**Joint servo motor with pinion for six-axis robots**

**Who needs it and why**
- We sell robots and spares from a catalogue to integrators and service shops.
- They swap a joint motor as one unit: motor, pinion, holding brake and position feedback.
- Other joints will take the same motor with a different pinion.

**Volume and cost**
- 3,000 a year
- Works cost up to 800 euros

**Ratings**
- 18 Nm rated, 50 Nm peak, 3,000 rpm, 230 V three-phase
- Cogging at most 1% of rated torque, peak to peak
- The brake closes without power and holds 36 Nm, twice the gravity load. It releases on 24 V DC, even hot and 10% low.
- Side load left on the pinion by its planets: 1,000 N

**What it fits**
- Gearbox face: 95 mm H7 bore, 16 mm deep, four M10 screws on a 200 mm circle. Gear oil stands behind it.
- Passage for the pinion: 42 mm wide to 140 mm ahead of the face, 27 mm wide from 145 mm on
- Three planets, 162 to 182 mm ahead. They need 22 teeth, module 1, 20 degrees, shift +0.25.
- Service crews carry M12 jacking screws to push the motor off its bore.
- Harness: M25 x 1.5 gland, one 9-way power socket (6.35 mm pitch), one 12-way signal socket (4.2 mm pitch)
- The robot's board reads a resolver (7 V, 10 kHz) and winding thermistors.

**Room and mass**
- 270 mm behind the face, 215 mm ahead of it
- 215 mm square, centred on the shaft, without the harness
- 28 kg at most

**Environment**
- IP54 when mounted, up to 45 °C, no forced air
- The arm shakes the motor with up to 3 g in any direction.

**Design reasoning**

Three things in the brief pull against each other. The pinion works 172 mm ahead of the mounting face, on a shaft that must pass a 42 mm hole. Behind the face I have 270 mm for motor, brake, feedback and plugs. And nothing may blow air over it.

**Torque without a fan**

A closed motor that sheds its heat through housing and flange can carry about 16 kPa of shear at the rotor's surface. With a 95 mm rotor and an 80.5 mm stack, 18 Nm asks for 18 / (2 × π × 0.0475² × 0.0805) = 15.8 kPa. That settles the size. An induction motor of the same diameter gives roughly half the shear. Its stack would be 80 mm longer and the motor would end about 325 mm behind the face, so I take surface magnets.

Nine slots and six poles let each coil sit round one tooth. The end turns are short and no two coils cross. A distributed winding would need more length at both ends. Each coil has 24 turns of three 1.12 mm wires, 71 mm² of copper. At an estimated 0.93 Nm per ampere, rated torque takes 19.4 A, or 6.6 A/mm². By the same estimate, 28 turns would carry the peak torque only to about 2,700 rpm at 230 V, and 24 turns carry it to 2,700 × 28 / 24 = 3,150 rpm. The peak takes about 56 A. That puts 28 A on each of the power plug's two contacts a phase, which are rated at 25 A, so the peaks must stay short.

Nine slots and six poles cog every 20 degrees. I split each pole into six magnets, each turned 3.33 degrees from the next, so the steps share one period. A glass band 0.5 mm thick holds them, which leaves 0.5 mm of air to the 96 mm stator bore.

Both cores are stacks of 230 sheets of 0.35 mm, stamped and pegged together in the die. The stator is shrunk 0.09 mm into an aluminium housing. Aluminium outgrows steel by about 0.0018 mm per kelvin on 155 mm, so the grip is gone near 70 °C. Three 6 mm spring pins, half in the stack and half in the housing, then keep it centred and take 50 / 0.0775 / 3 = 215 N each.

**A pinion far from its bearings**

The shaft is 38 mm through the passage, then tapers to the 24.5 mm teeth. The teeth have their full diameter from 160 to 183.5 mm, which covers the planets.

A pinion in one piece with the rotor shaft would save a joint, but every other pinion would need its own rotor shaft. I make it a hollow piece of 16MnCr5, hobbed and case hardened, pressed onto a 30 mm stub. With 0.03 mm of interference the fit presses with 40 MPa and slips at about 260 Nm, five times the peak. A central M8 screw secures it, and an M10 thread in its bore takes a screw that pushes it off again. An M8 x 20 grub screw, not in the model yet, must first be turned down to the end of the stub's own 17 mm thread, where it stands 3 mm proud, or the M10 would crush that thread's mouth.

The 1,000 N act 157 mm ahead of the stub's root, which is 29.4 mm thick: 157,000 / 2,495 = 63 MPa. I round the root to 2 mm and harden it. On bearings 182.5 mm apart the load becomes 2,020 N at the front and 1,020 N at the rear. A 6208 and a 6205, with catalogue ratings near 30 and 14 kN, last about 18,000 and 14,000 hours at 3,000 rpm under that load.

The front bearing must hold the rotor against 3 g both ways, so a steel ring clamps its outer ring, and a picked shim fills the room under the shaft's circlip. The rear bearing floats against a wave spring. Both run warm, so they get C3 clearance, fluororubber seals and high-temperature grease.

**Brake, resolver and plugs in one length**

The plugs need a chamber that a hand can reach. It takes 40 mm at the rear, and the resolver fits inside it on the shaft's end. If the 54 mm brake sat behind the rear bearing too, the bearings would stand only 128.5 mm apart. The rear one would carry 1,450 N and last about 5,000 hours. So the brake goes in front of the rear bearing wall, and the rear bearing passes through it at assembly. Its body, armature, disc and end plate therefore all have bores wider than 52 mm.

Six springs of 2.1 mm wire, squeezed 6.1 mm at 41.8 N/mm, give 1,530 N. On two faces at a mean radius of 47 mm that holds 2 × 0.35 × 1,530 × 0.047 = 50 Nm, and 43 Nm if friction drops to 0.3. I estimate 2,800 N of magnet pull across the new 0.2 mm gap at 130 °C and 21.6 V. Three ground sleeves set that gap. There is no adjuster. By the same estimate the brake releases until the gap has worn to 0.48 mm, and then it is replaced.

The phase leads run from the rear coil ends past the outside of the brake and through a lined window in the bearing wall to the power plug. The thermistor leads have their own window, and the brake leads go straight back. Earth ends on its own screw. The harness enters through a side cover with the M25 thread, closed by a plug until then.

**Aluminium shells, by cost and mass**

The two housings, the front shield and the covers weigh about 5.8 kg in aluminium. In grey iron they would weigh 15.5 kg and the motor nearly 34.

At 3,000 a year, a die of 60,000 euros written off over five years adds 4 euros a motor. Milling the rear housing with its bosses, windows and ribs from solid would cost far more, so it and the rear cover are die cast in A380. Die casting asks for even walls and draft. The front shield carries the flange, 20 mm thick, where die castings tend to be porous, so it is gravity die cast in A356. The stator housing is an extrusion with its screw ports and voids already in the section. What remains is to turn the seats and the snap ring's groove, drill the pin grooves and tap the ports.

The body's corners are relieved to a radius of 86 mm, so that the M10 heads clear it behind the flange. Two of the four flange holes are tapped M12 for the jacking screws. Their 10.2 mm core still passes an M10, with only 0.1 mm a side.

**Assembly and service**

The front bearing is clamped in its shield first. The rotor then stands upright on a hollow anvil under the shaft's rear shoulder, and the shield is pressed down by the bearing's inner ring. Shim, circlip and seal follow, then the pinion, at 18 to 24 kN. That force goes down the shaft into the anvil. Through the 6208 it would be about twice what the bearing bears along its axis.

The rotor goes into the wound stator. The brake is tried on the bench, screwed into the rear housing and closed over the shaft with 24 V on, so that its disc finds the spline. The resolver is turned to its zero from the rear and clamped. Plugs and resolver can be reached in service by taking off the rear cover.

**Against the brief**

- 18 Nm, 3,000 rpm, 230 V: sized for it, to be tested.
- 50 Nm peak: to be tested, and expected up to about 3,150 rpm. That is only 5% to spare, so the test must confirm the speed, and also that the robot's drive gives the 56 A this takes and that the plug's contacts bear it. First I need the peaks' length from the buyer and the contacts' short-time rating from their maker.
- Cogging: estimated at 0.4%, to be tested.
- Brake holding: met by calculation, 41 Nm against 36, at a friction of 0.3 with the gap worn to 0.48 mm. That leaves 12% for weak springs. Release when hot and at low voltage: to be tested.
- Side load: met by calculation, 63 MPa at the stub's root against about 150. Bar of this hardness bears some 450 MPa in rotating bending, and a press fit's edge leaves a third.
- Gearbox face: the pilot fits, 15 mm high in the 16 mm deep bore. The screws aren't shown to fit, as the two M12 cores allow only 0.1 mm of error between both hole patterns. I need the position tolerance of the gearbox's threads; if it is wider, the jacking threads need holes of their own.
- Gear oil: kept out by the lip seal and the pilot's O-ring, to be tested.
- Passage and planets: met. The shaft is 38 mm in the 42 mm hole and 24.5 mm in the 27 mm one.
- Gland, sockets, resolver and thermistors: met. The power socket, about 20 mm square, does not pass the M25 thread, so it goes onto its wires after they have been led through the cable cover.
- Jacking: to be tested. On their own, the two M12 screws would bear on the mouths of the gearbox's M10 threads and could crush them for the next motor. So two M10 grub screws must go with every motor from the first; the parts list still lacks them. Each is turned down to the end of its thread and stands just proud from there, so that the M12 screw can't drive it further in, and it comes out again before the next motor goes on. It has the first stock length above the thread's depth. The brief doesn't give that depth, and I still need it from the gearbox's drawing.
- Other pinions: met, by changing one piece.
- Length: met, 245 of 270 mm behind the face and 194 of 215 mm ahead, with the screw head.
- Square: met. The cable cover's screws reach furthest, 97.4 mm from the axis against 107.5.
- Mass: about 24 kg by adding up the groups, to be weighed.
- IP54, 45 °C and 3 g: to be tested.
- Works cost: not costed, so the 800 euros aren't shown. Quotes for parts and castings must settle that before release. The castings, the extrusion and the stamped stacks serve it.

Some weak spots are my own trade-offs. The pinion needs its three planets: a single wheel at peak torque would push it sideways with 50 / 0.011 / cos 20° = 4.8 kN. Its tooth tips are only 0.55 mm wide. Both spigots are transition fits: some must be drawn home by the screws, others keep up to 0.05 mm of play. The castings have thick places, and I want the first ones cut open.

design.py (build123d, millimetres) builds the pieces and their assembly, and ends with product, the parts list, where each made piece names the folder of its shop programs. Its other words: bodies: what moves as one, the first standing still; joins: how the copies of a body hold; joints: a tree, each at 0 in the pose drawn; after: joints that move first; flexible: thin and springy; stops: copies that meet at the end of a range; springs: their two ends; cables: drawn only; order: each copy with the way it comes from, and how far; show: about six seconds of the product at work; part_of: the larger machine; in_place: wound, tied or threaded where it sits; yearly: how many are made in a year; spec: the ratings, loads, sizes and flows of such a product; drives: what moves each axis. Part 1 of 2:

FILE: design.py
"""Joint servo motor of a heavy industrial robot, with pinion shaft, holding brake and resolver."""

from math import acos, cos, hypot, lcm, pi, radians, sin, sqrt, tan

from build123d import *


# Every piece has the motor's axis as its Z. A station is a distance along that axis from the flange face, positive toward the pinion.
WIDTH = 175
HALF = WIDTH / 2
LEAD_IN = 0.5
SLIP = 0.04  # play of a sliding seat, off the shaft
CLEARANCE = {4: 4.5, 5: 5.5, 6: 6.6, 8: 9, 10: 11}  # ISO 273, medium
PITCH = {4: 0.7, 5: 0.8, 6: 1, 8: 1.25, 10: 1.5, 12: 1.75}  # ISO 261, coarse
TAP_DRILL = {4: 3.3, 5: 4.2, 6: 5, 8: 6.8, 10: 8.5, 12: 10.2}
FINE_PITCH = 1.5  # lock nut and gland

# Seams
FRONT_SEAM = -20
MID_SEAM = -186
REAR_SEAM = -237

# Flange and pilot
FLANGE_FLAT = 46
FLANGE_TIP = 79.5
FLANGE_TIP_R = 12
FLANGE_BLEND_R = 6
FLANGE_DRAFT = 1
BOLT_CIRCLE = 200
MOUNT_SCREW = 10
JACK_SCREW = 12  # two of the four holes are tapped for jacking tools
PILOT_D = 95
PILOT_PLAY = 0.01  # h6
PILOT_H = 15
RECESS_D = 82
RECESS_FLOOR = 11.5
PILOT_RING_AT = 8
PILOT_CORD = 3
PILOT_GROOVE_D = 90
PILOT_GROOVE_W = 4.15

# Housing screws, one a side
TIE_SCREW = 8
TIE_AT = (80, -47.5)
TIE_LENGTH = 25
TIE_THREAD = 20
NOTCH_W = 17
NOTCH_FLOOR = -11.5
WASHER_D, WASHER_T = 15, 1.6
LUG_R = HALF - TIE_AT[0]
LUG_SEAT = -195

# Section of the stator housing
CORNER_R = 86
SHOULDER = 51.5
SHOULDER_R = 6
VALLEY_R = 4
VOID_AT, VOID_D = (78.5, 42), 9
HOUSING_BORE = 150

# Spigots of both shields; the front one is wider, so that the stator and its pins pass inside its seat
FRONT_SPIGOT_D, REAR_SPIGOT_D = 163, 155
SPIGOT_L, SPIGOT_PLAY = 8, 0.02  # the mean of H7/j6, a transition fit that the screws draw home
FRONT_SPIGOT_BORE, REAR_SPIGOT_BORE = 153, 145
SPIGOT_CORD, SPIGOT_GROOVE_DEPTH, SPIGOT_GROOVE_W = 2, 1.5, 2.65

# Stator: nine teeth, each with a coil of 24 turns, in star
STATOR_D, STATOR_BORE = 155, 96
STATOR_PRESS = 0.09  # a light shrink fit; when the housing is hot, three spring pins keep the stack centred and carry the torque, 220 N each at the peak
STATOR_PINS, STATOR_PIN_D, STATOR_PIN_L = 3, 6, 28  # half in the stack's rim and half in the housing
STATOR_CLIP = dict(groove=158, w=2.65, t=2.5, beam=5)  # snap ring SB 155
SHEET, SHEETS = 0.35, 230
PEG_D, PEG_H, STATOR_PEG_R, ROTOR_PEG_R = 3, 0.2, 72, 35  # half-sheared pegs interlock the sheets to a pack in the die
STACK_L = SHEET * SHEETS
STACK_FRONT = -36
STACK_REAR = STACK_FRONT - STACK_L
SLOTS, POLES, PHASES = 9, 6, 3
SLOT_ANGLE = 360 / SLOTS
TOOTH_W, SLOT_MOUTH = 18, 4
SLOT_TOP, SLOT_FLOOR, SLOT_R = 50.5, 65.5, 2
WEDGE_T, WEDGE_W = 1, 17  # it lies on the liner's folded lips and laps each by 6.5
LINER_T, CUFF = 0.25, 3
END_LINER_D, END_LINER_BORE = 140, 98  # as thick as the cuffs are long
COIL_FROM, LANE = 52, 3  # a coil has 120 mm2 all round its tooth for 71 of copper; the winding needle's lane stays between two coils
SEPARATOR_OVER = 8
PTC_R, PTC_W, PTC_L, PTC_T = 56, 3, 9, 2

# Rotor: six rows of six magnets, stepped against cogging
CORE_D, CORE_BORE = 84, 45
CORE_PRESS = 0.06  # the pack is shrunk onto the ground seat over which the balancing plates slide
CORE_HOLE_R, CORE_HOLE_D = 32, 10
MAGNET_D, MAGNET_L, MAGNET_ARC = 94, 13.3, 48
MAGNET_STEPS, GLUE_LINE = 6, 0.05
SKEW = 360 / lcm(SLOTS, POLES) / MAGNET_STEPS  # the steps share one period of the cogging
ROTOR_D = 95
BALANCE_D, BALANCE_T, BALANCE_HOLE_D = 93, 5, 4  # its holes take the end sheet's pegs and the balancing putty
CORE_KEY = dict(w=14, h=9, l=80, sunk=5.5, over=3.8)  # DIN 6885 A
NUT_THREAD, NUT_D, NUT_T = 40, 58, 9  # DIN 981 KM8

# Front bearing and seal
FRONT_BEARING = dict(bore=40, d=80, w=18, ball=12, balls=9)  # 6208
FRONT_BEARING_AT = -24
FRONT_BEARING_STOP = FRONT_BEARING_AT + FRONT_BEARING["w"]
FRONT_HUB_D, FRONT_HUB_END = 96, FRONT_BEARING_AT + 0.15  # the outer ring stands proud, so that the retainer clamps it
RETAINER_D, RETAINER_BORE, RETAINER_T = 97, 72, 2.66
RETAINER_SCREW, RETAINER_SCREW_L, RETAINER_SCREW_R, RETAINER_THREAD = 4, 12, 44, 11
SHIM_D, SHIM_T = 50, 0.5  # DIN 988, picked in steps of 0.05 to fill the room under the circlip
POCKET_FLOOR, POCKET_DRAFT = -10, 3
SHIELD_RIBS, SHIELD_RIB_W, SHIELD_RIB_H = 8, 6, 3
CLIP_ROOM_D, CLIP_ROOM_END = 70, 1
SEAL_D = 62
SEAL_AT, SEAL_W, SEAL_STOP_D = 4, 7, 55
SHAFT_CLIP = dict(groove=37.5, w=1.85, t=1.75, beam=4.4)  # DIN 471 40 x 1.75
HUB_CLIP = dict(groove=28.6, w=1.6, t=1.5, beam=3.5)  # DIN 471 30 x 1.5

# Pinion shaft: it drives three planet gears, whose forces cancel; the side load left over is rated at 1000 N on the teeth
PINION_SHANK_D = 38
PINION_BACK = 12
TAPER_AT = 137
PINION_END = 186
MODULE, TEETH, SHIFT = 1, 22, 0.25
PRESSURE_ANGLE = 20
BACKLASH = 0.06
PINION_D = MODULE * (TEETH + 2 + 2 * SHIFT)
TEETH_FROM = 156
ROOT_D = PINION_D - 4.5 * MODULE
HOB_R, FADE_ANGLE = 22, 30  # the gaps run out in a turned cove, not in the full neck
TIP_CHAMFER = 2.5  # to below the roots, so that it centres itself between the planets
CROSS_HOLE_AT, CROSS_HOLE_D, CROSS_HOLE_ANGLE = 68, 10, 172
STUB_D, STUB_END, STUB_PRESS = 30, 58, 0.03  # the fit holds 260 Nm
STUB_ROOT_R, STUB_ROOT_D, STUB_HARD_TO = 2, 29.4, 24  # a round, induction-hardened root: 63 MPa of bending at the rated side load
SOCKET_END, SOCKET_MOUTH, SOCKET_FLOOR_R = 61, 1.8, 1.2
SOCKET_RELIEF_D, SOCKET_RELIEF_W, SOCKET_RAMP = 30.6, 3, 1.5
TUNNEL_D, TUNNEL_END = 15, 120
PINION_SCREW = 8
PINION_SCREW_L, STUB_THREAD = 140, 17
PULLER_SCREW, PULLER_THREAD_END, NOSE_BORE = 10, 138, 10.5  # a screw in this thread pushes the pinion off its stub

# Rear housing
REAR_CORNER_R = 87
REAR_SHOULDER, REAR_SHOULDER_R = 51, 4
RELIEF_SIDE, RELIEF_BACK = 39, 71.5
EDGE_R, ROOT_R = 2.5, 1.5
OUTER_DRAFT, INNER_DRAFT = 0.7, 1.5
WALL = 4.5
WALL_FRONT, WALL_REAR = -192.5, -197.5
REAR_HUB_D, REAR_HUB_END = 62, -213
REAR_BEARING = dict(bore=25, d=52, w=15, ball=7.9, balls=9)  # 6205
REAR_BEARING_AT = -205
CREEP_RING_BORE, CREEP_GROOVE_D = 51, 55.2  # an O-ring keeps the floating ring from creeping in its warm seat
LIP_FRONT, LIP_REAR, LIP_D = -207, -209, 42
BOSS_WALL, BOSS_DRAFT = 3, 2
REAR_VOID_END = -216  # cored from the seam
CORING_R, CORING_LAND, CORING_END = 79.5, 3.5, -192
RIB_W, RIB_TOP = 3.5, -200.5
WINDOW_R, WINDOW_W, WINDOW_L = 67.5, 7.5, 20
POWER_WINDOW, SIGNAL_WINDOW = 165, 195
PAD_AT, PAD_SEAT, PAD_R = (6, -213), 86.4, 14
PAD_TIP, PAD_SIDE, PAD_W = 44, 17, 40
EARTH_AT, EARTH_SEAT, EARTH_SCREW, LUG_T, STAR_T = (-50, 0), -204, 5, 1, 0.6

# Brake: six springs give 1530 N, which is 50 Nm on two faces at a friction of 0.35 (43 at 0.3, 57 at 0.4).
# At 130 C and 21.6 V the coil pulls with 2800 N across the new gap, and still releases when wear has opened it to 0.48.
BRAKE_D, BRAKE_BORE, BRAKE_BODY_L = 127, 54, 33
BRAKE_SEAT, BRAKE_PAD_BORE, BRAKE_RECESS_D = -192, 98, 64
LAND_H, LAND_W = 3, 10  # three lands centre the brake
BRAKE_SCREW, BRAKE_SCREW_L, BRAKE_SCREW_R = 6, 30, 57.5  # they close the brake as a unit
BRAKE_MOUNT_L, BRAKE_BOSS_END = 20, -202  # three more come through the bearing wall into the same threads
COIL_IN, COIL_OUT, COIL_DEPTH = 77, 101, 24
COIL_LEAD_ANGLE, COIL_LEAD_D = 150, 6
COIL_LEAD_R = (COIL_IN + COIL_OUT) / 4
SPRING_R, SPRING_ANGLES = 57, (40, 80, 160, 200, 280, 320)
SPRING_D, SPRING_WIRE, SPRING_COILS, SPRING_FREE = 10.5, 2.1, 8, 33.3
SPRING_POCKET_D, SPRING_POCKET_L = 11, 27
AIR_GAP, ARMATURE_T, PLATE_T, DISC_T = 0.2, 7.6, 6, 7
DISC_D, LINING_BORE, LINING_T = 103, 85, 1.5
DISC_BOSS_D, DISC_BOSS_FROM, DISC_BOSS_TO = 74, 3, 11  # the splined boss stands toward the plate, so that the hub stays 2.2 off the armature
PLATE_D, PLATE_BORE = 130, 80
SLEEVE_D, SLEEVE_BORE, SLEEVE_PLAY = 10, 6.2, 0.4
SLEEVE_L = AIR_GAP + ARMATURE_T + DISC_T
SPRING_L = SPRING_POCKET_L + AIR_GAP
POLE_FACE = BRAKE_SEAT + BRAKE_BODY_L
SPLINE_MODULE, SPLINE_TEETH, SPLINE_L = 2, 30, 10
SPLINE_D = SPLINE_MODULE * (SPLINE_TEETH + 2)
HUB_AT, HUB_L, HUB_BORE, HUB_NECK_D = -159, 20, 30, 46
HUB_KEY = dict(w=8, h=7, l=18, sunk=4, over=3.3)  # DIN 6885 A

# Rotor shaft
COLLAR_D, STEP_D, TAIL_D = 50, 36, 20
BEARING_PRESS = 0.01  # k5
UNDERCUT_W, UNDERCUT_DEPTH = 2, 0.4
THREAD_END, THREAD_RELIEF_D, THREAD_RELIEF_W = -133, 37.5, 3.15
SHAFT_END = -234.5

# Resolver, size 21
RESOLVER_SEAT, RESOLVER_L, RESOLVER_BORE, RESOLVER_CORE_D = 52.4, 26, 12.7, 30
RESOLVER_D = RESOLVER_SEAT - SLIP
RESOLVER_ROTOR_AT, RESOLVER_LEAD_ANGLE = -210, 205
RESOLVER_END = LIP_REAR - RESOLVER_L
RESOLVER_SCREW, RESOLVER_SCREW_L, RESOLVER_THREAD = 4, 12, 11
RESOLVER_KEY = dict(w=3, h=3, l=10, sunk=1.8, over=1.4)  # DIN 6885 A, in line with the core's key
CAP_D, CAP_T = 16, 3
CLAMP_R, CLAMP_D, CLAMP_T, CLAMP_SCREW, CLAMP_THREAD = 31.5, 14, 3, 4, 9.5
CLAMP_HEEL, CLAMP_HEEL_FROM = 0.5, 3

# Plugs and their brackets
PLUG_W, PLUG_L = 22, 28
POWER_PLUG = dict(mouth=(20, 20), grid=(3, 3), pitch=6.35, pin=2.1, key=Axis.Y)
SIGNAL_PLUG = dict(mouth=(18, 14), grid=(4, 3), pitch=4.2, pin=1, key=Axis.X)  # neither socket of the harness enters the other plug
PLUG_R, PLUG_AT = 53.5, -222
BRACKET_T, BRACKET_W, BRACKET_H, BRACKET_FOOT = 2.28, 38, 37, 20  # its legs bear a mating push of 200 N
BRACKET_SEAT, BRACKET_SCREW, BRACKET_SCREW_L, BRACKET_HOLE_X, BRACKET_HOLE_PITCH = -201, 4, 10, 13, 18
BEND_R, PANEL_PLAY = 2, 0.3

# Covers
GASKET_T, GASKET_SET, STOP_D = 1.5, 1.15, 8.6  # free, and squeezed until the four stops of the cover seat
COVER_FACE = REAR_SEAM - GASKET_SET
COVER_BACK, COVER_RIM = -245, -241.5
CROWN_FROM, CROWN_TO = 78, 102
COVER_WALL, COVER_POCKET_D, COVER_DRAFT = 3, 154, 3
COVER_SCREW, COVER_SCREW_AT, COVER_THREAD = 5, (79, 43), 13
COVER_SEAT, COVER_RECESS_D, COVER_SCREW_L = -240.8, 10, 14
PRY_AT, PRY_W, PRY_H, PRY_DEPTH = -31, 10, 1.5, 2
PORT_AT, PORT_W, PORT_H, PORT_SEAT = -217.5, 36, 28, 86.5
LID_W, LID_H, LID_T, LID_R = 72, 38, 6.35, 6
LID_SCREW, LID_PITCH, LID_THREAD, LID_BOSS_X = 5, 54, 10, 79
PORT_RING_W, PORT_RING_H, PORT_RING_R, PORT_GROOVE_DEPTH = 65, 33, 8, 1.5  # round the port and both screws
GLAND_THREAD, SEAL_WASHER_T = 25, 1


def polar(r, angle):
    return r * cos(radians(angle)), r * sin(radians(angle))


def turned_by(point, angle):
    c, s = polar(1, angle)
    return point[0] * c - point[1] * s, point[0] * s + point[1] * c


def four(point):
    """A point and its copies on the other three sides."""
    return [turned_by(point, 90 * k) for k in range(4)]


def chamfered(contour):
    """Points (diameter, station) of a turned contour; a third number chamfers that corner."""
    points = []
    for k, (d, z, *size) in enumerate(contour):
        if not size:
            points.append((d, z))
            continue
        for d1, z1, *_ in (contour[k - 1], contour[(k + 1) % len(contour)]):
            share = size[0] / hypot((d1 - d) / 2, z1 - z)
            points.append((d + (d1 - d) * share, z + (z1 - z) * share))
    return points


def half_section(contour):
    with BuildSketch(Plane.XZ) as section:
        with BuildLine():
            Polyline([(d / 2, z) for d, z in chamfered(contour)], close=True)
        make_face()
    return section.sketch


def band(inner, outer, start, end):
    """Half section of a plain ring or groove."""
    return half_section([(inner, start), (outer, start), (outer, end), (inner, end)])


def drill_point(d):
    return d / 2 / tan(radians(59))


def tap_drill_depth(thread, depth):
    return depth + 4 * PITCH[thread]


def tapped_hole(thread, depth):
    """A blind tapped hole from z = 0 downward, with its core hole."""
    core, deep = TAP_DRILL[thread], tap_drill_depth(thread, depth)
    with BuildPart() as hole:
        revolve(half_section([(0, 0), (thread, 0), (thread, -depth), (core, -depth), (core, -deep), (0, -deep - drill_point(core))]), Axis.Z)
    return hole.part


def drilled_hole(d, depth):
    """A blind hole from its floor at z = 0 upward, with the drill's point."""
    with BuildPart() as hole:
        revolve(half_section([(0, depth), (d, depth), (d, 0), (0, -drill_point(d))]), Axis.Z)
    return hole.part


def drafted(sketch, start, end, draft_angle):
    """A sketch drawn from one station to another, narrowing as it goes."""
    with BuildPart() as solid:
        for face in sketch.faces():
            face = face.moved(Pos(Z=start))
            extrude(face if face.normal_at().Z * (end - start) > 0 else -face, amount=abs(end - start), taper=draft_angle)
    return solid.part


def corners_at(sketch, points):
    return [v for v in sketch.vertices() if any(hypot(v.X - x, v.Y - y) < 0.01 for x, y in points)]


def corners_on(sketch, radius):
    return [v for v in sketch.vertices() if abs(hypot(v.X, v.Y) - radius) < 0.01]


def edges_at(part, station):
    return part.edges().filter_by(lambda e: abs(e.bounding_box().min.Z - station) < 0.01 and abs(e.bounding_box().max.Z - station) < 0.01)


def tooth_gap(module, teeth, shift, backlash):
    """One gap of an involute gear, about the X axis."""
    pitch_r, alpha = module * teeth / 2, radians(PRESSURE_ANGLE)
    base_r, root_r, over_r = pitch_r * cos(alpha), pitch_r + module * (shift - 1.25), pitch_r + module * (shift + 1.2)
    foot_r = max(base_r, root_r + 0.1 * module)
    half_gap = (module * (pi / 2 - 2 * shift * tan(alpha)) + backlash) / (2 * pitch_r)

    def flank(r):
        roll = acos(min(base_r / r, 1))
        angle = half_gap + tan(roll) - roll - tan(alpha) + alpha
        return r * cos(angle), r * sin(angle)

    with BuildSketch() as gap:
        with BuildLine():
            ThreePointArc(flank(foot_r), flank((2 * foot_r + over_r) / 3), flank(over_r))
            Polyline((root_r, 0), (root_r, flank(root_r)[1]), flank(foot_r))
            Line(flank(over_r), (flank(over_r)[0], 0))
            mirror(about=Plane.XZ)
        make_face()
    return gap.sketch


# Housing

def flange_outline():
    tips, blends = four((FLANGE_TIP, FLANGE_TIP)), four((HALF, FLANGE_FLAT)) + four((FLANGE_FLAT, HALF))
    with BuildSketch() as outline:
        Polygon([p for k in range(4) for p in (blends[k], tips[k], blends[k + 4])], align=None)
        fillet(corners_at(outline, tips), FLANGE_TIP_R)
        fillet(corners_at(outline, blends), FLANGE_BLEND_R)
    return outline.sketch


def body_outline(corner_r, shoulder, shoulder_r):
    """A round barrel with four flats, each ending in a screw lug and a plain shoulder."""
    lug_side = TIE_AT[1] - LUG_R
    with BuildSketch() as outline:
        Circle(corner_r)
        with PolarLocations(0, 4):
            Polygon((0, lug_side), (HALF, lug_side), (HALF, shoulder), (0, shoulder), align=None)
        fillet(corners_on(outline, corner_r), VALLEY_R)
        fillet(corners_at(outline, four((HALF, lug_side))), LUG_R)
        fillet(corners_at(outline, four((HALF, shoulder))), shoulder_r)
    return outline.sketch


def rear_outline():
    """The barrel behind the lugs, relieved for the screw heads."""
    with BuildSketch() as outline:
        Circle(REAR_CORNER_R)
        with PolarLocations(0, 4):
            Polygon((0, -RELIEF_SIDE), (HALF, -RELIEF_SIDE), (HALF, REAR_SHOULDER), (0, REAR_SHOULDER), align=None)
        with PolarLocations(0, 4):
            Polygon((RELIEF_BACK, -HALF), (HALF, -HALF), (HALF, -RELIEF_SIDE), (RELIEF_BACK, -RELIEF_SIDE), align=None, mode=Mode.SUBTRACT)
        fillet(corners_on(outline, REAR_CORNER_R), VALLEY_R)
        fillet(corners_at(outline, four((HALF, REAR_SHOULDER))), REAR_SHOULDER_R)
        fillet(corners_at(outline, four((HALF, -RELIEF_SIDE)) + four((RELIEF_BACK, -RELIEF_SIDE))), EDGE_R)
    return outline.sketch


def chamber_outline():
    """The mouth of the connection chamber, with two pillars for the gland cover's screws."""
    flat, low, high = HALF - WALL, WALL - RELIEF_SIDE, COVER_SCREW_AT[1] - COVER_SCREW / 2 - BOSS_WALL - 1
    pillar = LID_PITCH / 2 - LID_SCREW / 2 - 1
    with BuildSketch() as outline:
        Circle(REAR_CORNER_R - WALL)
        with PolarLocations(0, 4):
            Polygon((0, low), (flat, low), (flat, high), (0, high), align=None)
        with PolarLocations(0, 4):
            Polygon((RELIEF_BACK - WALL, -HALF), (HALF, -HALF), (HALF, low), (RELIEF_BACK - WALL, low), align=None, mode=Mode.SUBTRACT)
        for side in (1, -1):
            ramp = [(LID_BOSS_X, HALF), (LID_BOSS_X, pillar), (HALF, pillar - (HALF - LID_BOSS_X)), (HALF, HALF)]
            Polygon([(x, side * y) for x, y in ramp[::side]], align=None, mode=Mode.SUBTRACT)
        fillet(outline.vertices(), EDGE_R)
    return outline.sketch


FRONT_SPIGOT, REAR_SPIGOT = (FRONT_SPIGOT_D, FRONT_SEAM, -1), (REAR_SPIGOT_D, MID_SEAM, 1)  # diameter, seam, way from it


def spigot_contour(d, seam, way):
    """From the seam outward: the spigot with its lead-in."""
    return [(d - SPIGOT_PLAY, seam), (d - SPIGOT_PLAY, seam + way * SPIGOT_L, LEAD_IN)]


def spigot_seat(d, seam, way):
    """Its seat in the stator housing, with a lead-in for the O-ring."""
    return [(d + 4, seam), (d, seam, 1), (d, seam + way * (SPIGOT_L + 1))]


def spigot_ring_at(d, seam, way):
    return seam + way * SPIGOT_L / 2


def spigot_ring_bore(d):
    return round(d - 2 * SPIGOT_GROOVE_DEPTH)


def spigot_groove(d, seam, way):
    middle = spigot_ring_at(d, seam, way)
    return spigot_ring_bore(d), d + 1, middle - SPIGOT_GROOVE_W / 2, middle + SPIGOT_GROOVE_W / 2


def draft_over(depth, angle):
    """What a diameter changes by over a depth."""
    return 2 * abs(depth) * tan(radians(angle))


PILOT_CONTOUR = [(RECESS_D, PILOT_H), (PILOT_D - PILOT_PLAY, PILOT_H, 1), (PILOT_D - PILOT_PLAY, 0)]
PILOT_GROOVE = (PILOT_GROOVE_D, PILOT_D + 1, PILOT_RING_AT - PILOT_GROOVE_W / 2, PILOT_RING_AT + PILOT_GROOVE_W / 2)
SEAL_CONTOUR = [(RECESS_D + 2, PILOT_H), (RECESS_D, PILOT_H, LEAD_IN), (RECESS_D, RECESS_FLOOR), (SEAL_D, RECESS_FLOOR, LEAD_IN), (SEAL_D, SEAL_AT), (SEAL_STOP_D, SEAL_AT)]
FRONT_BORE_CONTOUR = [(FRONT_BEARING["d"] + 4, FRONT_HUB_END), (FRONT_BEARING["d"], FRONT_HUB_END, LEAD_IN), (FRONT_BEARING["d"], FRONT_BEARING_STOP), (CLIP_ROOM_D, FRONT_BEARING_STOP),
                      (CLIP_ROOM_D, CLIP_ROOM_END), (SEAL_STOP_D, CLIP_ROOM_END), (SEAL_STOP_D, SEAL_AT)]
RETAINER_SCREWS = [polar(RETAINER_SCREW_R, 60 * k) for k in range(6)]
MOUNT_HOLES = [polar(BOLT_CIRCLE / 2, angle) for angle in (45, 225)]
JACK_HOLES = [polar(BOLT_CIRCLE / 2, angle) for angle in (135, 315)]


def shield_pocket():
    """The cast room for the front coil ends, between hub and spigot, with ribs on its floor."""
    mouth = FRONT_SEAM - SPIGOT_L - 3
    hub = lambda z: FRONT_HUB_D + draft_over(z - mouth, POCKET_DRAFT) - draft_over(FRONT_HUB_END - mouth, POCKET_DRAFT)
    rim = lambda z: FRONT_SPIGOT_BORE + draft_over(z - POCKET_FLOOR, POCKET_DRAFT)
    with BuildSketch() as rib:
        Rectangle(HALF, SHIELD_RIB_W, align=(Align.MIN, Align.CENTER))
    with BuildPart() as pocket:
        revolve(half_section([(hub(mouth), mouth), (hub(POCKET_FLOOR), POCKET_FLOOR), (FRONT_SPIGOT_BORE, POCKET_FLOOR), (rim(mouth), mouth)]), Axis.Z)
        with PolarLocations(0, SHIELD_RIBS):
            add(drafted(rib, POCKET_FLOOR, POCKET_FLOOR - SHIELD_RIB_H, 2 * POCKET_DRAFT), mode=Mode.SUBTRACT)
        fillet(edges_at(pocket, POCKET_FLOOR), EDGE_R)
    return pocket.part


def make_front_shield():
    with BuildPart() as shield:
        add(drafted(flange_outline(), FRONT_SEAM, 0, FLANGE_DRAFT))
        revolve(half_section([(0, PILOT_H), *PILOT_CONTOUR[1:], (0, 0)]), Axis.Z)
        revolve(half_section([(0, FRONT_SEAM), *spigot_contour(*FRONT_SPIGOT), (FRONT_SPIGOT_BORE, FRONT_SEAM - SPIGOT_L), (FRONT_HUB_D + 10, FRONT_HUB_END), (0, FRONT_HUB_END)]), Axis.Z)
        add(shield_pocket(), mode=Mode.SUBTRACT)
        revolve(half_section([(0, PILOT_H), *SEAL_CONTOUR, (0, SEAL_AT)]), Axis.Z, mode=Mode.SUBTRACT)
        revolve(half_section([(0, FRONT_HUB_END - 1), (FRONT_BEARING["d"] + 4, FRONT_HUB_END - 1), *FRONT_BORE_CONTOUR, (0, SEAL_AT)]), Axis.Z, mode=Mode.SUBTRACT)
        for groove in (PILOT_GROOVE, spigot_groove(*FRONT_SPIGOT)):
            revolve(band(*groove), Axis.Z, mode=Mode.SUBTRACT)
        with BuildSketch():
            with PolarLocations(0, 4), Locations((TIE_AT[0] + NOTCH_W / 2, TIE_AT[1])):
                SlotCenterToCenter(NOTCH_W, NOTCH_W)
        extrude(amount=NOTCH_FLOOR, mode=Mode.SUBTRACT)
        with Locations(four(TIE_AT)):
            Hole(CLEARANCE[TIE_SCREW] / 2)
        with Locations(MOUNT_HOLES):
            CounterSinkHole(CLEARANCE[MOUNT_SCREW] / 2, JACK_SCREW / 2, counter_sink_angle=90)
        with Locations(JACK_HOLES):
            Hole(JACK_SCREW / 2)
        with Locations([(x, y, FRONT_HUB_END) for x, y in RETAINER_SCREWS]):
            add(tapped_hole(RETAINER_SCREW, RETAINER_THREAD), rotation=(180, 0, 0), mode=Mode.SUBTRACT)
    return shield.part


def make_bearing_retainer():
    with BuildPart() as retainer:
        with BuildSketch():
            Circle(RETAINER_D / 2)
            Circle(RETAINER_BORE / 2, mode=Mode.SUBTRACT)
            with Locations(RETAINER_SCREWS):
                Circle(CLEARANCE[RETAINER_SCREW] / 2, mode=Mode.SUBTRACT)
        extrude(amount=RETAINER_T)
    return retainer.part


HOUSING_FRONT_CONTOUR = [*spigot_seat(*FRONT_SPIGOT), (STATOR_D, FRONT_SEAM - SPIGOT_L - 1, 1), (STATOR_D, STACK_REAR), (HOUSING_BORE, STACK_REAR)]
HOUSING_REAR_CONTOUR = [*spigot_seat(*REAR_SPIGOT), (HOUSING_BORE, MID_SEAM + SPIGOT_L + 1)]
TOOTH_ANGLES = [SLOT_ANGLE * (k + 0.5) for k in range(SLOTS)]
STATOR_PIN_PLACES = [polar(STATOR_D / 2, angle) for angle in TOOTH_ANGLES[::SLOTS // STATOR_PINS]]
STATOR_PIN_FLOOR = STACK_FRONT - STATOR_PIN_L - 0.5
STATOR_RELIEF = (STATOR_D - 1, STATOR_D + 2 * UNDERCUT_DEPTH, STACK_REAR, STACK_REAR + UNDERCUT_W)
STATOR_CLIP_GROOVE = (STATOR_D - 1, STATOR_CLIP["groove"], STACK_FRONT, STACK_FRONT + STATOR_CLIP["w"])


def housing_section():
    """The extruded section, with four screw ports and four voids."""
    with BuildSketch() as section:
        add(body_outline(CORNER_R, SHOULDER, SHOULDER_R))
        Circle(HOUSING_BORE / 2, mode=Mode.SUBTRACT)
        with Locations(four(TIE_AT)):
            Circle(TAP_DRILL[TIE_SCREW] / 2, mode=Mode.SUBTRACT)
        with Locations(four(VOID_AT)):
            Circle(VOID_D / 2, mode=Mode.SUBTRACT)
    return section.sketch


def make_stator_housing():
    with BuildPart() as housing:
        with BuildSketch(Plane.XY.offset(MID_SEAM)):
            add(housing_section())
        extrude(amount=FRONT_SEAM - MID_SEAM)
        with Locations([(x, y, STATOR_PIN_FLOOR) for x, y in STATOR_PIN_PLACES]):
            add(drilled_hole(STATOR_PIN_D, FRONT_SEAM - STATOR_PIN_FLOOR), mode=Mode.SUBTRACT)
        for contour in (HOUSING_FRONT_CONTOUR, HOUSING_REAR_CONTOUR):
            revolve(half_section([(0, contour[0][1]), *contour, (0, contour[-1][1])]), Axis.Z, mode=Mode.SUBTRACT)
        for groove in (STATOR_RELIEF, STATOR_CLIP_GROOVE):
            revolve(band(*groove), Axis.Z, mode=Mode.SUBTRACT)
        for start in (MID_SEAM, FRONT_SEAM - TIE_THREAD):
            with BuildSketch(Plane.XY.offset(start)):
                with Locations(four(TIE_AT)):
                    Circle(TIE_SCREW / 2)
            extrude(amount=TIE_THREAD, mode=Mode.SUBTRACT)
    return housing.part


BRAKE_SCREWS = [polar(BRAKE_SCREW_R, 120 * k) for k in range(3)]
CLAMP_SCREWS = [(CLAMP_R, 0), (-CLAMP_R, 0)]
BRACKET_SCREWS = [(BRACKET_HOLE_X, side * PLUG_R + step * BRACKET_HOLE_PITCH / 2) for side in (1, -1) for step in (1, -1)]
THROUGH_BOSSES = [(BRACKET_SCREWS, BRACKET_SCREW, BRACKET_SEAT), ([EARTH_AT], EARTH_SCREW, EARTH_SEAT)]  # places, thread, top
BRAKE_BOSSES = (BRAKE_SCREWS, BRAKE_SCREW, BRAKE_BOSS_END)
BOSSES = THROUGH_BOSSES + [BRAKE_BOSSES, (CLAMP_SCREWS, CLAMP_SCREW, REAR_HUB_END)]
REAR_HUB_FRONT = BRAKE_SEAT + LAND_H
REAR_BORE_CONTOUR = [(REAR_BEARING["d"] + 4, REAR_HUB_FRONT), (REAR_BEARING["d"] + 0.01, REAR_HUB_FRONT, LEAD_IN), (REAR_BEARING["d"] + 0.01, LIP_FRONT), (LIP_D, LIP_FRONT), (LIP_D, REAR_HUB_END)]
BRAKE_SEAT_CONTOUR = [(BRAKE_D + 4, REAR_HUB_FRONT), (BRAKE_D + SLIP, REAR_HUB_FRONT, LEAD_IN), (BRAKE_D + SLIP, BRAKE_SEAT), (BRAKE_PAD_BORE - 2, BRAKE_SEAT)]
CREEP_RING_AT = REAR_BEARING_AT + REAR_BEARING["w"] / 2
CREEP_GROOVE = (REAR_BEARING["d"] - 1, CREEP_GROOVE_D, CREEP_RING_AT - SPIGOT_GROOVE_W / 2, CREEP_RING_AT + SPIGOT_GROOVE_W / 2)
PAD_PLANE = Plane(origin=(PAD_AT[0], -PAD_SEAT, PAD_AT[1]), x_dir=(1, 0, 0), z_dir=(0, -1, 0))
PORT_PLANE = Plane(origin=(PORT_SEAT, 0, PORT_AT), x_dir=(0, 1, 0), z_dir=(1, 0, 0))
LID_SCREWS = [(LID_PITCH / 2, 0), (-LID_PITCH / 2, 0)]


def brake_pocket(stock=0):
    """The cast room round the brake's back, with its pad, its lands and the hub's nose."""
    mouth, pad = MID_SEAM + SPIGOT_L + 2, BRAKE_SEAT + stock
    flank = 4 * (pad - WALL_FRONT)
    with BuildSketch() as lands:
        with PolarLocations(BRAKE_D / 2 - 1, 3, start_angle=-20):
            RectangleRounded(2 * LAND_W, LAND_W, ROOT_R, align=(Align.MIN, Align.CENTER))
    with BuildPart() as pocket:
        revolve(half_section([(0, mouth), (REAR_SPIGOT_BORE + draft_over(mouth - WALL_FRONT, POCKET_DRAFT), mouth), (REAR_SPIGOT_BORE, WALL_FRONT, 0.8), (BRAKE_D - 1, WALL_FRONT), (BRAKE_D - 1 - flank, pad), (BRAKE_PAD_BORE - 1 + flank, pad),
                              (BRAKE_PAD_BORE - 1, WALL_FRONT), (REAR_HUB_D + 1, WALL_FRONT, 0.6), (REAR_HUB_D, REAR_HUB_FRONT), (0, REAR_HUB_FRONT)]), Axis.Z)
        add(drafted(lands, WALL_FRONT - 1, REAR_HUB_FRONT, POCKET_DRAFT), mode=Mode.SUBTRACT)
    return pocket.part


def seam_coring():
    """A groove round the spigot, wider under the flats, keeps the wall even."""
    flat, shoulder, low = HALF - CORING_LAND, REAR_SHOULDER - CORING_LAND, CORING_LAND - RELIEF_SIDE
    with BuildSketch() as outside:
        Circle(REAR_CORNER_R - CORING_LAND)
        with PolarLocations(0, 4):
            Polygon((0, low), (flat, low), (flat, shoulder), (0, shoulder), align=None)
        fillet(outside.vertices(), EDGE_R)
    with BuildSketch() as inside:
        Circle(CORING_R)
    with BuildPart() as coring:
        add(drafted(outside, MID_SEAM + 1, CORING_END, POCKET_DRAFT))
        add(drafted(inside, CORING_END, MID_SEAM + 1, POCKET_DRAFT), mode=Mode.SUBTRACT)
        fillet(edges_at(coring, CORING_END), 1)
    return coring.part


def rear_shell():
    """The rear housing behind its seam, as cast: barrel, lugs, bearing wall, hub, bosses, ribs and lead windows."""
    over = draft_over(2, 2 * BOSS_DRAFT)
    with BuildSketch() as hub:
        Circle(REAR_HUB_D / 2 + 0.5)
    with BuildSketch() as ribs:
        with PolarLocations(0, 3):
            Rectangle(BRAKE_SCREW_R, RIB_W, align=(Align.MIN, Align.CENTER))
    with BuildSketch() as windows:
        for angle in (POWER_WINDOW, SIGNAL_WINDOW):
            with Locations(polar(WINDOW_R, angle)):
                SlotOverall(WINDOW_L + over, WINDOW_W + over, rotation=angle + 90)
        with Locations(polar(COIL_LEAD_R, COIL_LEAD_ANGLE)):
            Circle(COIL_LEAD_D / 2 + 1)
    with BuildSketch() as voids:
        with Locations(four(VOID_AT)):
            Circle(VOID_D / 2 + 0.5)
    with BuildPart() as chamber:
        add(drafted(chamber_outline(), REAR_SEAM, WALL_REAR, INNER_DRAFT))
        add(drafted(hub, WALL_REAR, REAR_HUB_END, BOSS_DRAFT), mode=Mode.SUBTRACT)
        fillet(edges_at(chamber, WALL_REAR), ROOT_R)
    with BuildPart() as shell:
        add(drafted(rear_outline(), MID_SEAM, REAR_SEAM, OUTER_DRAFT))
        add(drafted(body_outline(REAR_CORNER_R, REAR_SHOULDER, REAR_SHOULDER_R), MID_SEAM, LUG_SEAT, OUTER_DRAFT))
        add(chamber.part, mode=Mode.SUBTRACT)
        add(drafted(ribs, WALL_REAR, RIB_TOP, 2 * BOSS_DRAFT))
        for points, thread, top in BOSSES:
            radius, height = thread / 2 + BOSS_WALL, WALL_REAR - top
            with Locations([(x, y, top) for x, y in points]):
                Cone(radius, radius + height * tan(radians(BOSS_DRAFT)), height, align=(Align.CENTER, Align.CENTER, Align.MIN))
        add(drafted(voids, MID_SEAM + 1, REAR_VOID_END, BOSS_DRAFT), mode=Mode.SUBTRACT)
        add(seam_coring(), mode=Mode.SUBTRACT)
        add(drafted(windows, WALL_REAR - 2, WALL_FRONT + 1, 2 * BOSS_DRAFT), mode=Mode.SUBTRACT)
    return shell.part


def pad_outline():
    with BuildSketch() as outline:
        Polygon([(way * x, way * y) for way in (1, -1) for x, y in ((PAD_TIP, 0), (PAD_SIDE, PAD_W / 2), (-PAD_SIDE, PAD_W / 2))], align=None)
        fillet(outline.vertices(), PAD_R)
    return outline.sketch


def make_rear_housing():
    with BuildPart() as housing:
        add(rear_shell())
        revolve(half_section([(0, MID_SEAM), *spigot_contour(*REAR_SPIGOT), (0, MID_SEAM + SPIGOT_L)]), Axis.Z)
        add(brake_pocket(), mode=Mode.SUBTRACT)
        revolve(half_section([*BRAKE_SEAT_CONTOUR, (BRAKE_PAD_BORE - 2, MID_SEAM), (BRAKE_D + 4, MID_SEAM)]), Axis.Z, mode=Mode.SUBTRACT)
        revolve(half_section([(0, MID_SEAM + SPIGOT_L), (REAR_BEARING["d"] + 4, MID_SEAM + SPIGOT_L), *REAR_BORE_CONTOUR, (0, REAR_HUB_END)]), Axis.Z, mode=Mode.SUBTRACT)
        revolve(band(0, RESOLVER_SEAT, REAR_HUB_END, LIP_REAR), Axis.Z, mode=Mode.SUBTRACT)
        for groove in (spigot_groove(*REAR_SPIGOT), CREEP_GROOVE):
            revolve(band(*groove), Axis.Z, mode=Mode.SUBTRACT)
        with Locations([(x, y, BRAKE_SEAT) for x, y in BRAKE_SCREWS]):
            Hole(CLEARANCE[BRAKE_SCREW] / 2, BRAKE_SEAT - BRAKE_BOSS_END)
        with Locations([(x, y, (MID_SEAM + LUG_SEAT) / 2) for x, y in four(TIE_AT)]):
            Hole(CLEARANCE[TIE_SCREW] / 2, MID_SEAM - LUG_SEAT)
        for points, thread, top in THROUGH_BOSSES:
            with Locations([(x, y, top) for x, y in points]):
                Cylinder(thread / 2, BRAKE_SEAT - top, align=(Align.CENTER, Align.CENTER, Align.MIN), mode=Mode.SUBTRACT)
        with Locations([(x, y, REAR_HUB_END) for x, y in CLAMP_SCREWS]):
            add(tapped_hole(CLAMP_SCREW, CLAMP_THREAD), rotation=(180, 0, 0), mode=Mode.SUBTRACT)
        with Locations([(x, y, REAR_SEAM) for x, y in four(COVER_SCREW_AT)]):
            add(tapped_hole(COVER_SCREW, COVER_THREAD), rotation=(180, 0, 0), mode=Mode.SUBTRACT)
        with BuildSketch(PORT_PLANE):
            with Locations((0, -LID_H / 4)):
                RectangleRounded(LID_W + 2, 1.5 * LID_H + 2, LID_R + 1)
        extrude(amount=2, mode=Mode.SUBTRACT)
        with BuildSketch(PORT_PLANE):
            RectangleRounded(PORT_W, PORT_H, LID_R + 2)
        extrude(amount=-2 * WALL, mode=Mode.SUBTRACT)
        with BuildSketch(PORT_PLANE):
            for grow, mode in ((SPIGOT_GROOVE_W, Mode.ADD), (-SPIGOT_GROOVE_W, Mode.SUBTRACT)):
                RectangleRounded(PORT_RING_W + grow, PORT_RING_H + grow, PORT_RING_R + grow / 2, mode=mode)
        extrude(amount=-PORT_GROOVE_DEPTH, mode=Mode.SUBTRACT)
        with Locations(PORT_PLANE), Locations(LID_SCREWS):
            Hole(LID_SCREW / 2, LID_THREAD + 3)
        with BuildSketch(PAD_PLANE):
            add(pad_outline())
        extrude(amount=2, mode=Mode.SUBTRACT)
    return housing.part


def cover_outline():
    """The rear housing's outline at its far end."""
    with BuildSketch() as outline:
        add(rear_outline())
        offset(amount=-draft_over(REAR_SEAM - MID_SEAM, OUTER_DRAFT) / 2)
    return outline.sketch


def make_rear_cover():
    with BuildSketch() as pocket:
        Circle(COVER_POCKET_D / 2)
    with BuildSketch() as recesses:
        with Locations(four(COVER_SCREW_AT)):
            Circle(COVER_RECESS_D / 2 + 0.2)
    with BuildSketch() as holes:
        with Locations(four(COVER_SCREW_AT)):
            Circle(CLEARANCE[COVER_SCREW] / 2 + 0.35)
    with BuildSketch() as stops:
        with Locations(four(COVER_SCREW_AT)):
            Circle(STOP_D / 2)
    with BuildSketch() as pry_slots:
        with PolarLocations(0, 4), Locations((HALF, PRY_AT)):
            RectangleRounded(2 * PRY_DEPTH, PRY_W, 1)
    with BuildPart() as cover:
        add(drafted(rear_outline(), COVER_FACE, COVER_BACK, COVER_DRAFT))
        with BuildSketch(Plane.XZ):
            with BuildLine():
                TangentArc((CROWN_FROM, COVER_BACK), (CROWN_TO, COVER_RIM), tangent=(1, 0))
                Polyline((CROWN_TO, COVER_RIM), (CROWN_TO, COVER_BACK - 1), (CROWN_FROM, COVER_BACK - 1), (CROWN_FROM, COVER_BACK))
            make_face()
        revolve(axis=Axis.Z, mode=Mode.SUBTRACT)
        add(drafted(pocket, COVER_FACE, COVER_BACK + COVER_WALL, 3 * COVER_DRAFT), mode=Mode.SUBTRACT)
        fillet(edges_at(cover, COVER_BACK + COVER_WALL), EDGE_R)
        add(drafted(recesses, COVER_BACK, COVER_SEAT, COVER_DRAFT + 2), mode=Mode.SUBTRACT)
        fillet(edges_at(cover, COVER_SEAT), LEAD_IN)
        add(drafted(stops, COVER_FACE, REAR_SEAM, COVER_DRAFT + 2))
        add(drafted(holes, REAR_SEAM, COVER_SEAT, COVER_DRAFT + 2), mode=Mode.SUBTRACT)
        add(drafted(pry_slots, COVER_FACE, COVER_FACE - PRY_H, 3 * COVER_DRAFT), mode=Mode.SUBTRACT)
    return cover.part


def make_cover_gasket():
    with BuildPart() as gasket:
        with BuildSketch():
            add(cover_outline())
            add(Face(chamber_outline().wire().offset_2d(-GASKET_T)), mode=Mode.SUBTRACT)
            with Locations(four(COVER_SCREW_AT)):
                Circle(STOP_D / 2 + 0.2, mode=Mode.SUBTRACT)
        extrude(amount=GASKET_T)
    return gasket.part


def lid_outline():
    with BuildSketch() as outline:
        RectangleRounded(LID_W, LID_H, LID_R)
        with Locations(LID_SCREWS):
            Circle(CLEARANCE[LID_SCREW] / 2, mode=Mode.SUBTRACT)
    return outline.sketch


def make_gland_cover():
    with BuildPart() as lid:
        extrude(lid_outline(), amount=LID_T)
        Hole(GLAND_THREAD / 2)
    return lid.part


def port_ring_path():
    with BuildSketch() as path:
        RectangleRounded(PORT_RING_W, PORT_RING_H, PORT_RING_R)
    return path.wire()


def make_port_ring():
    path = port_ring_path()
    with BuildPart() as ring:
        with BuildSketch(Plane(path @ 0, z_dir=path % 0)):
            Circle(SPIGOT_CORD / 2)
        sweep(path=path)
    return ring.part


# Stator

def slot_half_width(r):
    return r * tan(radians(SLOT_ANGLE / 2)) - TOOTH_W / 2 / cos(radians(SLOT_ANGLE / 2))


def slot_body(top, inset):
    """The room between two parallel teeth, less an inset on its sides and floor."""
    floor = SLOT_FLOOR - inset
    near, far = (slot_half_width(r) - inset / cos(radians(SLOT_ANGLE / 2)) for r in (top, floor))
    with BuildSketch() as slot:
        Polygon((top, -near), (floor, -far), (floor, far), (top, near), align=None)
        fillet(slot.vertices().group_by(Axis.X)[-1], SLOT_R - inset)
    return slot.sketch


def slot_outline():
    with BuildSketch() as slot:
        add(slot_body(SLOT_TOP, 0))
        with Locations((STATOR_BORE / 2, 0)):
            Rectangle(2 * SLOT_MOUTH, SLOT_MOUTH)
    return slot.sketch


STATOR_PEGS = [polar(STATOR_PEG_R, SLOT_ANGLE * k) for k in range(SLOTS)]
ROTOR_PEGS = [polar(ROTOR_PEG_R, 360 / POLES * k) for k in range(POLES)]


def interlocking_sheet(outline, pegs):
    """Each peg stands above the sheet and leaves a pit below it, for the peg of the sheet before."""
    with BuildPart() as sheet:
        extrude(outline, amount=SHEET)
        for station, mode in ((SHEET, Mode.ADD), (0, Mode.SUBTRACT)):
            with BuildSketch(Plane.XY.offset(station)):
                with Locations(pegs):
                    Circle(PEG_D / 2)
            extrude(amount=PEG_H, mode=mode)
    return sheet.part


def slotted_ring(d, bore):
    with BuildSketch() as ring:
        Circle(d / 2)
        Circle(bore / 2, mode=Mode.SUBTRACT)
        with PolarLocations(0, SLOTS):
            add(slot_outline(), mode=Mode.SUBTRACT)
    return ring.sketch


def stator_outline():
    with BuildSketch() as outline:
        add(slotted_ring(STATOR_D + STATOR_PRESS, STATOR_BORE))
        with Locations(STATOR_PIN_PLACES):
            Circle(STATOR_PIN_D / 2, mode=Mode.SUBTRACT)
    return outline.sketch


def make_stator_lamination():
    return interlocking_sheet(stator_outline(), STATOR_PEGS)


def make_end_liner():
    """It covers an end of the stack, backs the cuffs and carries the end turns."""
    with BuildPart() as liner:
        extrude(slotted_ring(END_LINER_D, END_LINER_BORE), amount=CUFF)
    return liner.part


def make_slot_liner():
    """Its lips are folded under the tooth tips, up to the slot's mouth."""
    with BuildPart() as liner:
        with BuildSketch(Plane.XY.offset(-CUFF)):
            add(slot_body(SLOT_TOP, 0))
            add(slot_body(SLOT_TOP + LINER_T, LINER_T), mode=Mode.SUBTRACT)
            with Locations((SLOT_TOP, 0)):
                Rectangle(SLOT_MOUTH, SLOT_MOUTH, mode=Mode.SUBTRACT)
        extrude(amount=STACK_L + 2 * CUFF)
    return liner.part

def make_slot_wedge():
    with BuildPart() as wedge:
        with BuildSketch():
            RectangleRounded(STACK_L + 2 * CUFF, WEDGE_W, 1)
        extrude(amount=WEDGE_T)
    return wedge.part


def make_phase_separator():
    """A creased strip that stands in the lane and lies against both coils."""
    top = SLOT_TOP + LINER_T + WEDGE_T
    with BuildPart() as strip:
        with BuildSketch(Plane.XY.offset(-SEPARATOR_OVER)):
            with Locations((top, 0)):
                for inset, mode in ((0, Mode.ADD), (LINER_T, Mode.SUBTRACT)):
                    Rectangle(SLOT_FLOOR - LINER_T - top - inset, LANE - 2 * inset, align=(Align.MIN, Align.CENTER), mode=mode)
        extrude(amount=STACK_L + 2 * SEPARATOR_OVER)
    return strip.part


COIL_FLANK = TOOTH_W / 2 + LINER_T


def coil_side():
    """The half slot beside the tooth that lies along X."""
    with BuildSketch() as side:
        add(slot_body(SLOT_TOP, LINER_T), rotation=SLOT_ANGLE / 2)
        with Locations(Rot(Z=SLOT_ANGLE / 2)), Locations((0, -LANE / 2)):
            Rectangle(HALF, HALF, align=Align.MIN, mode=Mode.SUBTRACT)
        Rectangle(COIL_FROM, HALF, align=Align.MIN, mode=Mode.SUBTRACT)
    return side.face()


def make_stator_coil():
    """Wound round one tooth: the end turns keep the full section of the sides, and no two coils cross."""
    middle = Plane.XY.offset(STACK_L / 2)
    corner = Axis((0, COIL_FLANK, STACK_L + CUFF), (1, 0, 0))
    end = coil_side().moved(Pos(Z=STACK_L + CUFF))
    with BuildPart() as coil:
        extrude(end, amount=STACK_L / 2 + CUFF, dir=(0, 0, -1))
        revolve(end, corner, 90)
        extrude(end.rotate(corner, 90), amount=COIL_FLANK, dir=(0, -1, 0))
        mirror(about=Plane.XZ)
        mirror(about=middle)
    return coil.part


def make_thermistor():
    with BuildPart() as sensor:
        with BuildSketch():
            RectangleRounded(PTC_W, PTC_L, 1)
        extrude(amount=PTC_T)
    return sensor.part


# Rotor

CORE_SEAT_FRONT, CORE_SEAT_REAR = STACK_FRONT + BALANCE_T, STACK_REAR - BALANCE_T + 1
REAR_SHOULDER_AT = REAR_BEARING_AT + REAR_BEARING["w"]
STUB_ROOT_AT = PINION_BACK + STUB_ROOT_R
SHAFT_CLIP_AT = FRONT_BEARING_STOP + SHIM_T
SHAFT_FRONT_CONTOUR = [(0, STUB_END), (STUB_D + STUB_PRESS, STUB_END, 1), (STUB_D + STUB_PRESS, STUB_ROOT_AT), (STUB_ROOT_D + 2 * STUB_ROOT_R, PINION_BACK), (PINION_SHANK_D, PINION_BACK, 0.8), (PINION_SHANK_D, 0),
                       (FRONT_BEARING["bore"] + BEARING_PRESS, -0.75), (FRONT_BEARING["bore"] + BEARING_PRESS, FRONT_BEARING_AT), (COLLAR_D, FRONT_BEARING_AT, LEAD_IN), (COLLAR_D, CORE_SEAT_FRONT)]
SHAFT_REAR_CONTOUR = [(0, SHAFT_END), (RESOLVER_BORE - SLIP / 2, SHAFT_END, LEAD_IN), (RESOLVER_BORE - SLIP / 2, RESOLVER_ROTOR_AT), (TAIL_D, RESOLVER_ROTOR_AT, LEAD_IN), (TAIL_D, REAR_BEARING_AT),
                      (REAR_BEARING["bore"] + BEARING_PRESS, REAR_BEARING_AT, LEAD_IN), (REAR_BEARING["bore"] + BEARING_PRESS, REAR_SHOULDER_AT), (HUB_BORE - SLIP / 2, REAR_SHOULDER_AT, LEAD_IN),
                      (HUB_BORE - SLIP / 2, HUB_AT + HUB_L), (STEP_D, HUB_AT + HUB_L, LEAD_IN), (STEP_D, THREAD_END), (NUT_THREAD, THREAD_END, 1.2), (NUT_THREAD, CORE_SEAT_REAR),
                      (CORE_BORE - SLIP, CORE_SEAT_REAR, LEAD_IN), (CORE_BORE - SLIP, CORE_SEAT_FRONT), (COLLAR_D, CORE_SEAT_FRONT)]


def undercut(d, shoulder, way):
    """The relief for the grinding wheel, on one side of a shoulder."""
    return d - 2 * UNDERCUT_DEPTH, d + 0.5, *sorted((shoulder, shoulder + way * UNDERCUT_W))


SHAFT_FRONT_GROOVES = [undercut(PINION_SHANK_D, 0, 1), undercut(FRONT_BEARING["bore"], FRONT_BEARING_AT, 1),
                       (SHAFT_CLIP["groove"], FRONT_BEARING["bore"] + 1, SHAFT_CLIP_AT + SHAFT_CLIP["t"] - SHAFT_CLIP["w"], SHAFT_CLIP_AT + SHAFT_CLIP["t"])]
SHAFT_REAR_GROOVES = [undercut(RESOLVER_BORE, RESOLVER_ROTOR_AT, -1), undercut(REAR_BEARING["bore"], REAR_SHOULDER_AT, -1), (HUB_CLIP["groove"], HUB_BORE + 1, HUB_AT - HUB_CLIP["w"], HUB_AT),
                      undercut(HUB_BORE, HUB_AT + HUB_L, -1), (THREAD_RELIEF_D, NUT_THREAD + 1, CORE_SEAT_REAR - THREAD_RELIEF_W, CORE_SEAT_REAR), undercut(CORE_BORE, CORE_SEAT_FRONT, -1)]
KEY_SEATS = [(CORE_KEY, CORE_BORE / 2 - CORE_KEY["sunk"], STACK_REAR + STACK_L / 2), (HUB_KEY, HUB_BORE / 2 - HUB_KEY["sunk"], HUB_AT + HUB_L / 2),
             (RESOLVER_KEY, RESOLVER_BORE / 2 - RESOLVER_KEY["sunk"], (RESOLVER_ROTOR_AT + SHAFT_END) / 2)]  # key, its floor's radius, its station


def key_plane(floor, station):
    return Plane(origin=(floor, 0, station), x_dir=(0, 0, 1), z_dir=(1, 0, 0))


def make_rotor_shaft():
    with BuildPart() as shaft:
        revolve(half_section(SHAFT_FRONT_CONTOUR + SHAFT_REAR_CONTOUR[-2::-1]), Axis.Z)
        for groove in SHAFT_FRONT_GROOVES + SHAFT_REAR_GROOVES:
            revolve(band(*groove), Axis.Z, mode=Mode.SUBTRACT)
        with Locations((0, 0, STUB_ROOT_AT)):
            Torus(STUB_ROOT_D / 2 + STUB_ROOT_R, STUB_ROOT_R, mode=Mode.SUBTRACT)
        for key, floor, station in KEY_SEATS:
            with BuildSketch(key_plane(floor, station)):
                SlotOverall(key["l"], key["w"])
            extrude(amount=key["h"], mode=Mode.SUBTRACT)
        with Locations((0, 0, STUB_END)):
            add(tapped_hole(PINION_SCREW, STUB_THREAD), mode=Mode.SUBTRACT)
        with Locations((0, 0, SHAFT_END)):
            add(tapped_hole(RESOLVER_SCREW, RESOLVER_THREAD), rotation=(180, 0, 0), mode=Mode.SUBTRACT)
    return shaft.part


def keyed_bore(bore, key, play):
    with BuildSketch() as hole:
        Circle(bore / 2)
        Rectangle(bore / 2 + key["over"], key["w"] + play, align=(Align.MIN, Align.CENTER))
    return hole.sketch


def rotor_outline():
    with BuildSketch() as outline:
        Circle(CORE_D / 2)
        add(keyed_bore(CORE_BORE - SLIP - CORE_PRESS, CORE_KEY, SLIP), mode=Mode.SUBTRACT)
        with PolarLocations(CORE_HOLE_R, POLES, start_angle=180 / POLES):
            Circle(CORE_HOLE_D / 2, mode=Mode.SUBTRACT)
    return outline.sketch


def make_rotor_lamination():
    return interlocking_sheet(rotor_outline(), ROTOR_PEGS)


def ring_contour(bore, d, length, edge=LEAD_IN):
    return [(bore, 0, edge), (d, 0, edge), (d, length, edge), (bore, length, edge)]


def make_balancing_plate():
    with BuildPart() as plate:
        revolve(half_section(ring_contour(CORE_BORE, BALANCE_D, BALANCE_T)), Axis.Z)
        with Locations(ROTOR_PEGS):
            Hole(BALANCE_HOLE_D / 2)
    return plate.part


def make_magnet():
    with BuildPart() as magnet:
        revolve(band(CORE_D + 2 * GLUE_LINE, MAGNET_D, -MAGNET_L / 2, MAGNET_L / 2), Axis.Z, MAGNET_ARC)
    return magnet.part


def make_magnet_band():
    with BuildPart() as tape:
        revolve(band(MAGNET_D, ROTOR_D, 0, STACK_L), Axis.Z)
    return tape.part


PINION_CONTOUR = [(NOSE_BORE, PINION_END), (PINION_D, PINION_END, TIP_CHAMFER), (PINION_D, TAPER_AT + (PINION_SHANK_D - PINION_D) / 2), (PINION_SHANK_D, TAPER_AT), (PINION_SHANK_D, PINION_BACK, LEAD_IN)]
COVE_D = ROOT_D - 0.1
COVE_RISE = (PINION_D - COVE_D) / 2 + LEAD_IN
COVE = [(COVE_D + 2 * COVE_RISE, TEETH_FROM + COVE_RISE / tan(radians(FADE_ANGLE))), (COVE_D, TEETH_FROM), (COVE_D + 2 * COVE_RISE, TEETH_FROM - sqrt(HOB_R ** 2 - (HOB_R - COVE_RISE) ** 2))]
SOCKET_CONTOUR = [(STUB_D + 5, PINION_BACK), (STUB_D, PINION_BACK, SOCKET_MOUTH), (STUB_D, SOCKET_END - SOCKET_RELIEF_W - SOCKET_RAMP), (SOCKET_RELIEF_D, SOCKET_END - SOCKET_RELIEF_W),
                  (SOCKET_RELIEF_D, SOCKET_END), (TUNNEL_D, SOCKET_END)]


def make_pinion_shaft():
    tunnel = [(TUNNEL_D, TUNNEL_END), (PULLER_SCREW, TUNNEL_END + drill_point(TUNNEL_D - PULLER_SCREW)), (PULLER_SCREW, PULLER_THREAD_END), (NOSE_BORE, PULLER_THREAD_END)]
    fade, floor, run_out = [(d / 2, z) for d, z in COVE]
    with BuildPart() as pinion:
        revolve(half_section(PINION_CONTOUR + SOCKET_CONTOUR + tunnel), Axis.Z)
        fillet(edges_at(pinion, SOCKET_END).filter_by(GeomType.CIRCLE).sort_by(SortBy.RADIUS)[-1], SOCKET_FLOOR_R)
        with BuildSketch(key_plane(0, CROSS_HOLE_AT)):
            Circle(CROSS_HOLE_D / 2)
        extrude(amount=PINION_SHANK_D, mode=Mode.SUBTRACT)
        with BuildSketch(Plane.XZ):
            with BuildLine():
                Polyline(run_out, fade, floor)
                TangentArc(floor, run_out, tangent=(0, -1))
            make_face()
        revolve(axis=Axis.Z, mode=Mode.SUBTRACT)
        with BuildSketch(Plane.XY.offset(TEETH_FROM)):
            with PolarLocations(0, TEETH):
                add(tooth_gap(MODULE, TEETH, SHIFT, BACKLASH))
        extrude(amount=PINION_END - TEETH_FROM, mode=Mode.SUBTRACT)
    return pinion.part


# Brake

BRAKE_RECESS_CONTOUR = [(BRAKE_RECESS_D + 4, 0), (BRAKE_RECESS_D, 0, LEAD_IN), (BRAKE_RECESS_D, LAND_H + 0.5), (BRAKE_BORE, LAND_H + 0.5, LEAD_IN), (BRAKE_BORE, BRAKE_BODY_L)]
SPRING_POCKETS = [polar(SPRING_R, angle) for angle in SPRING_ANGLES]
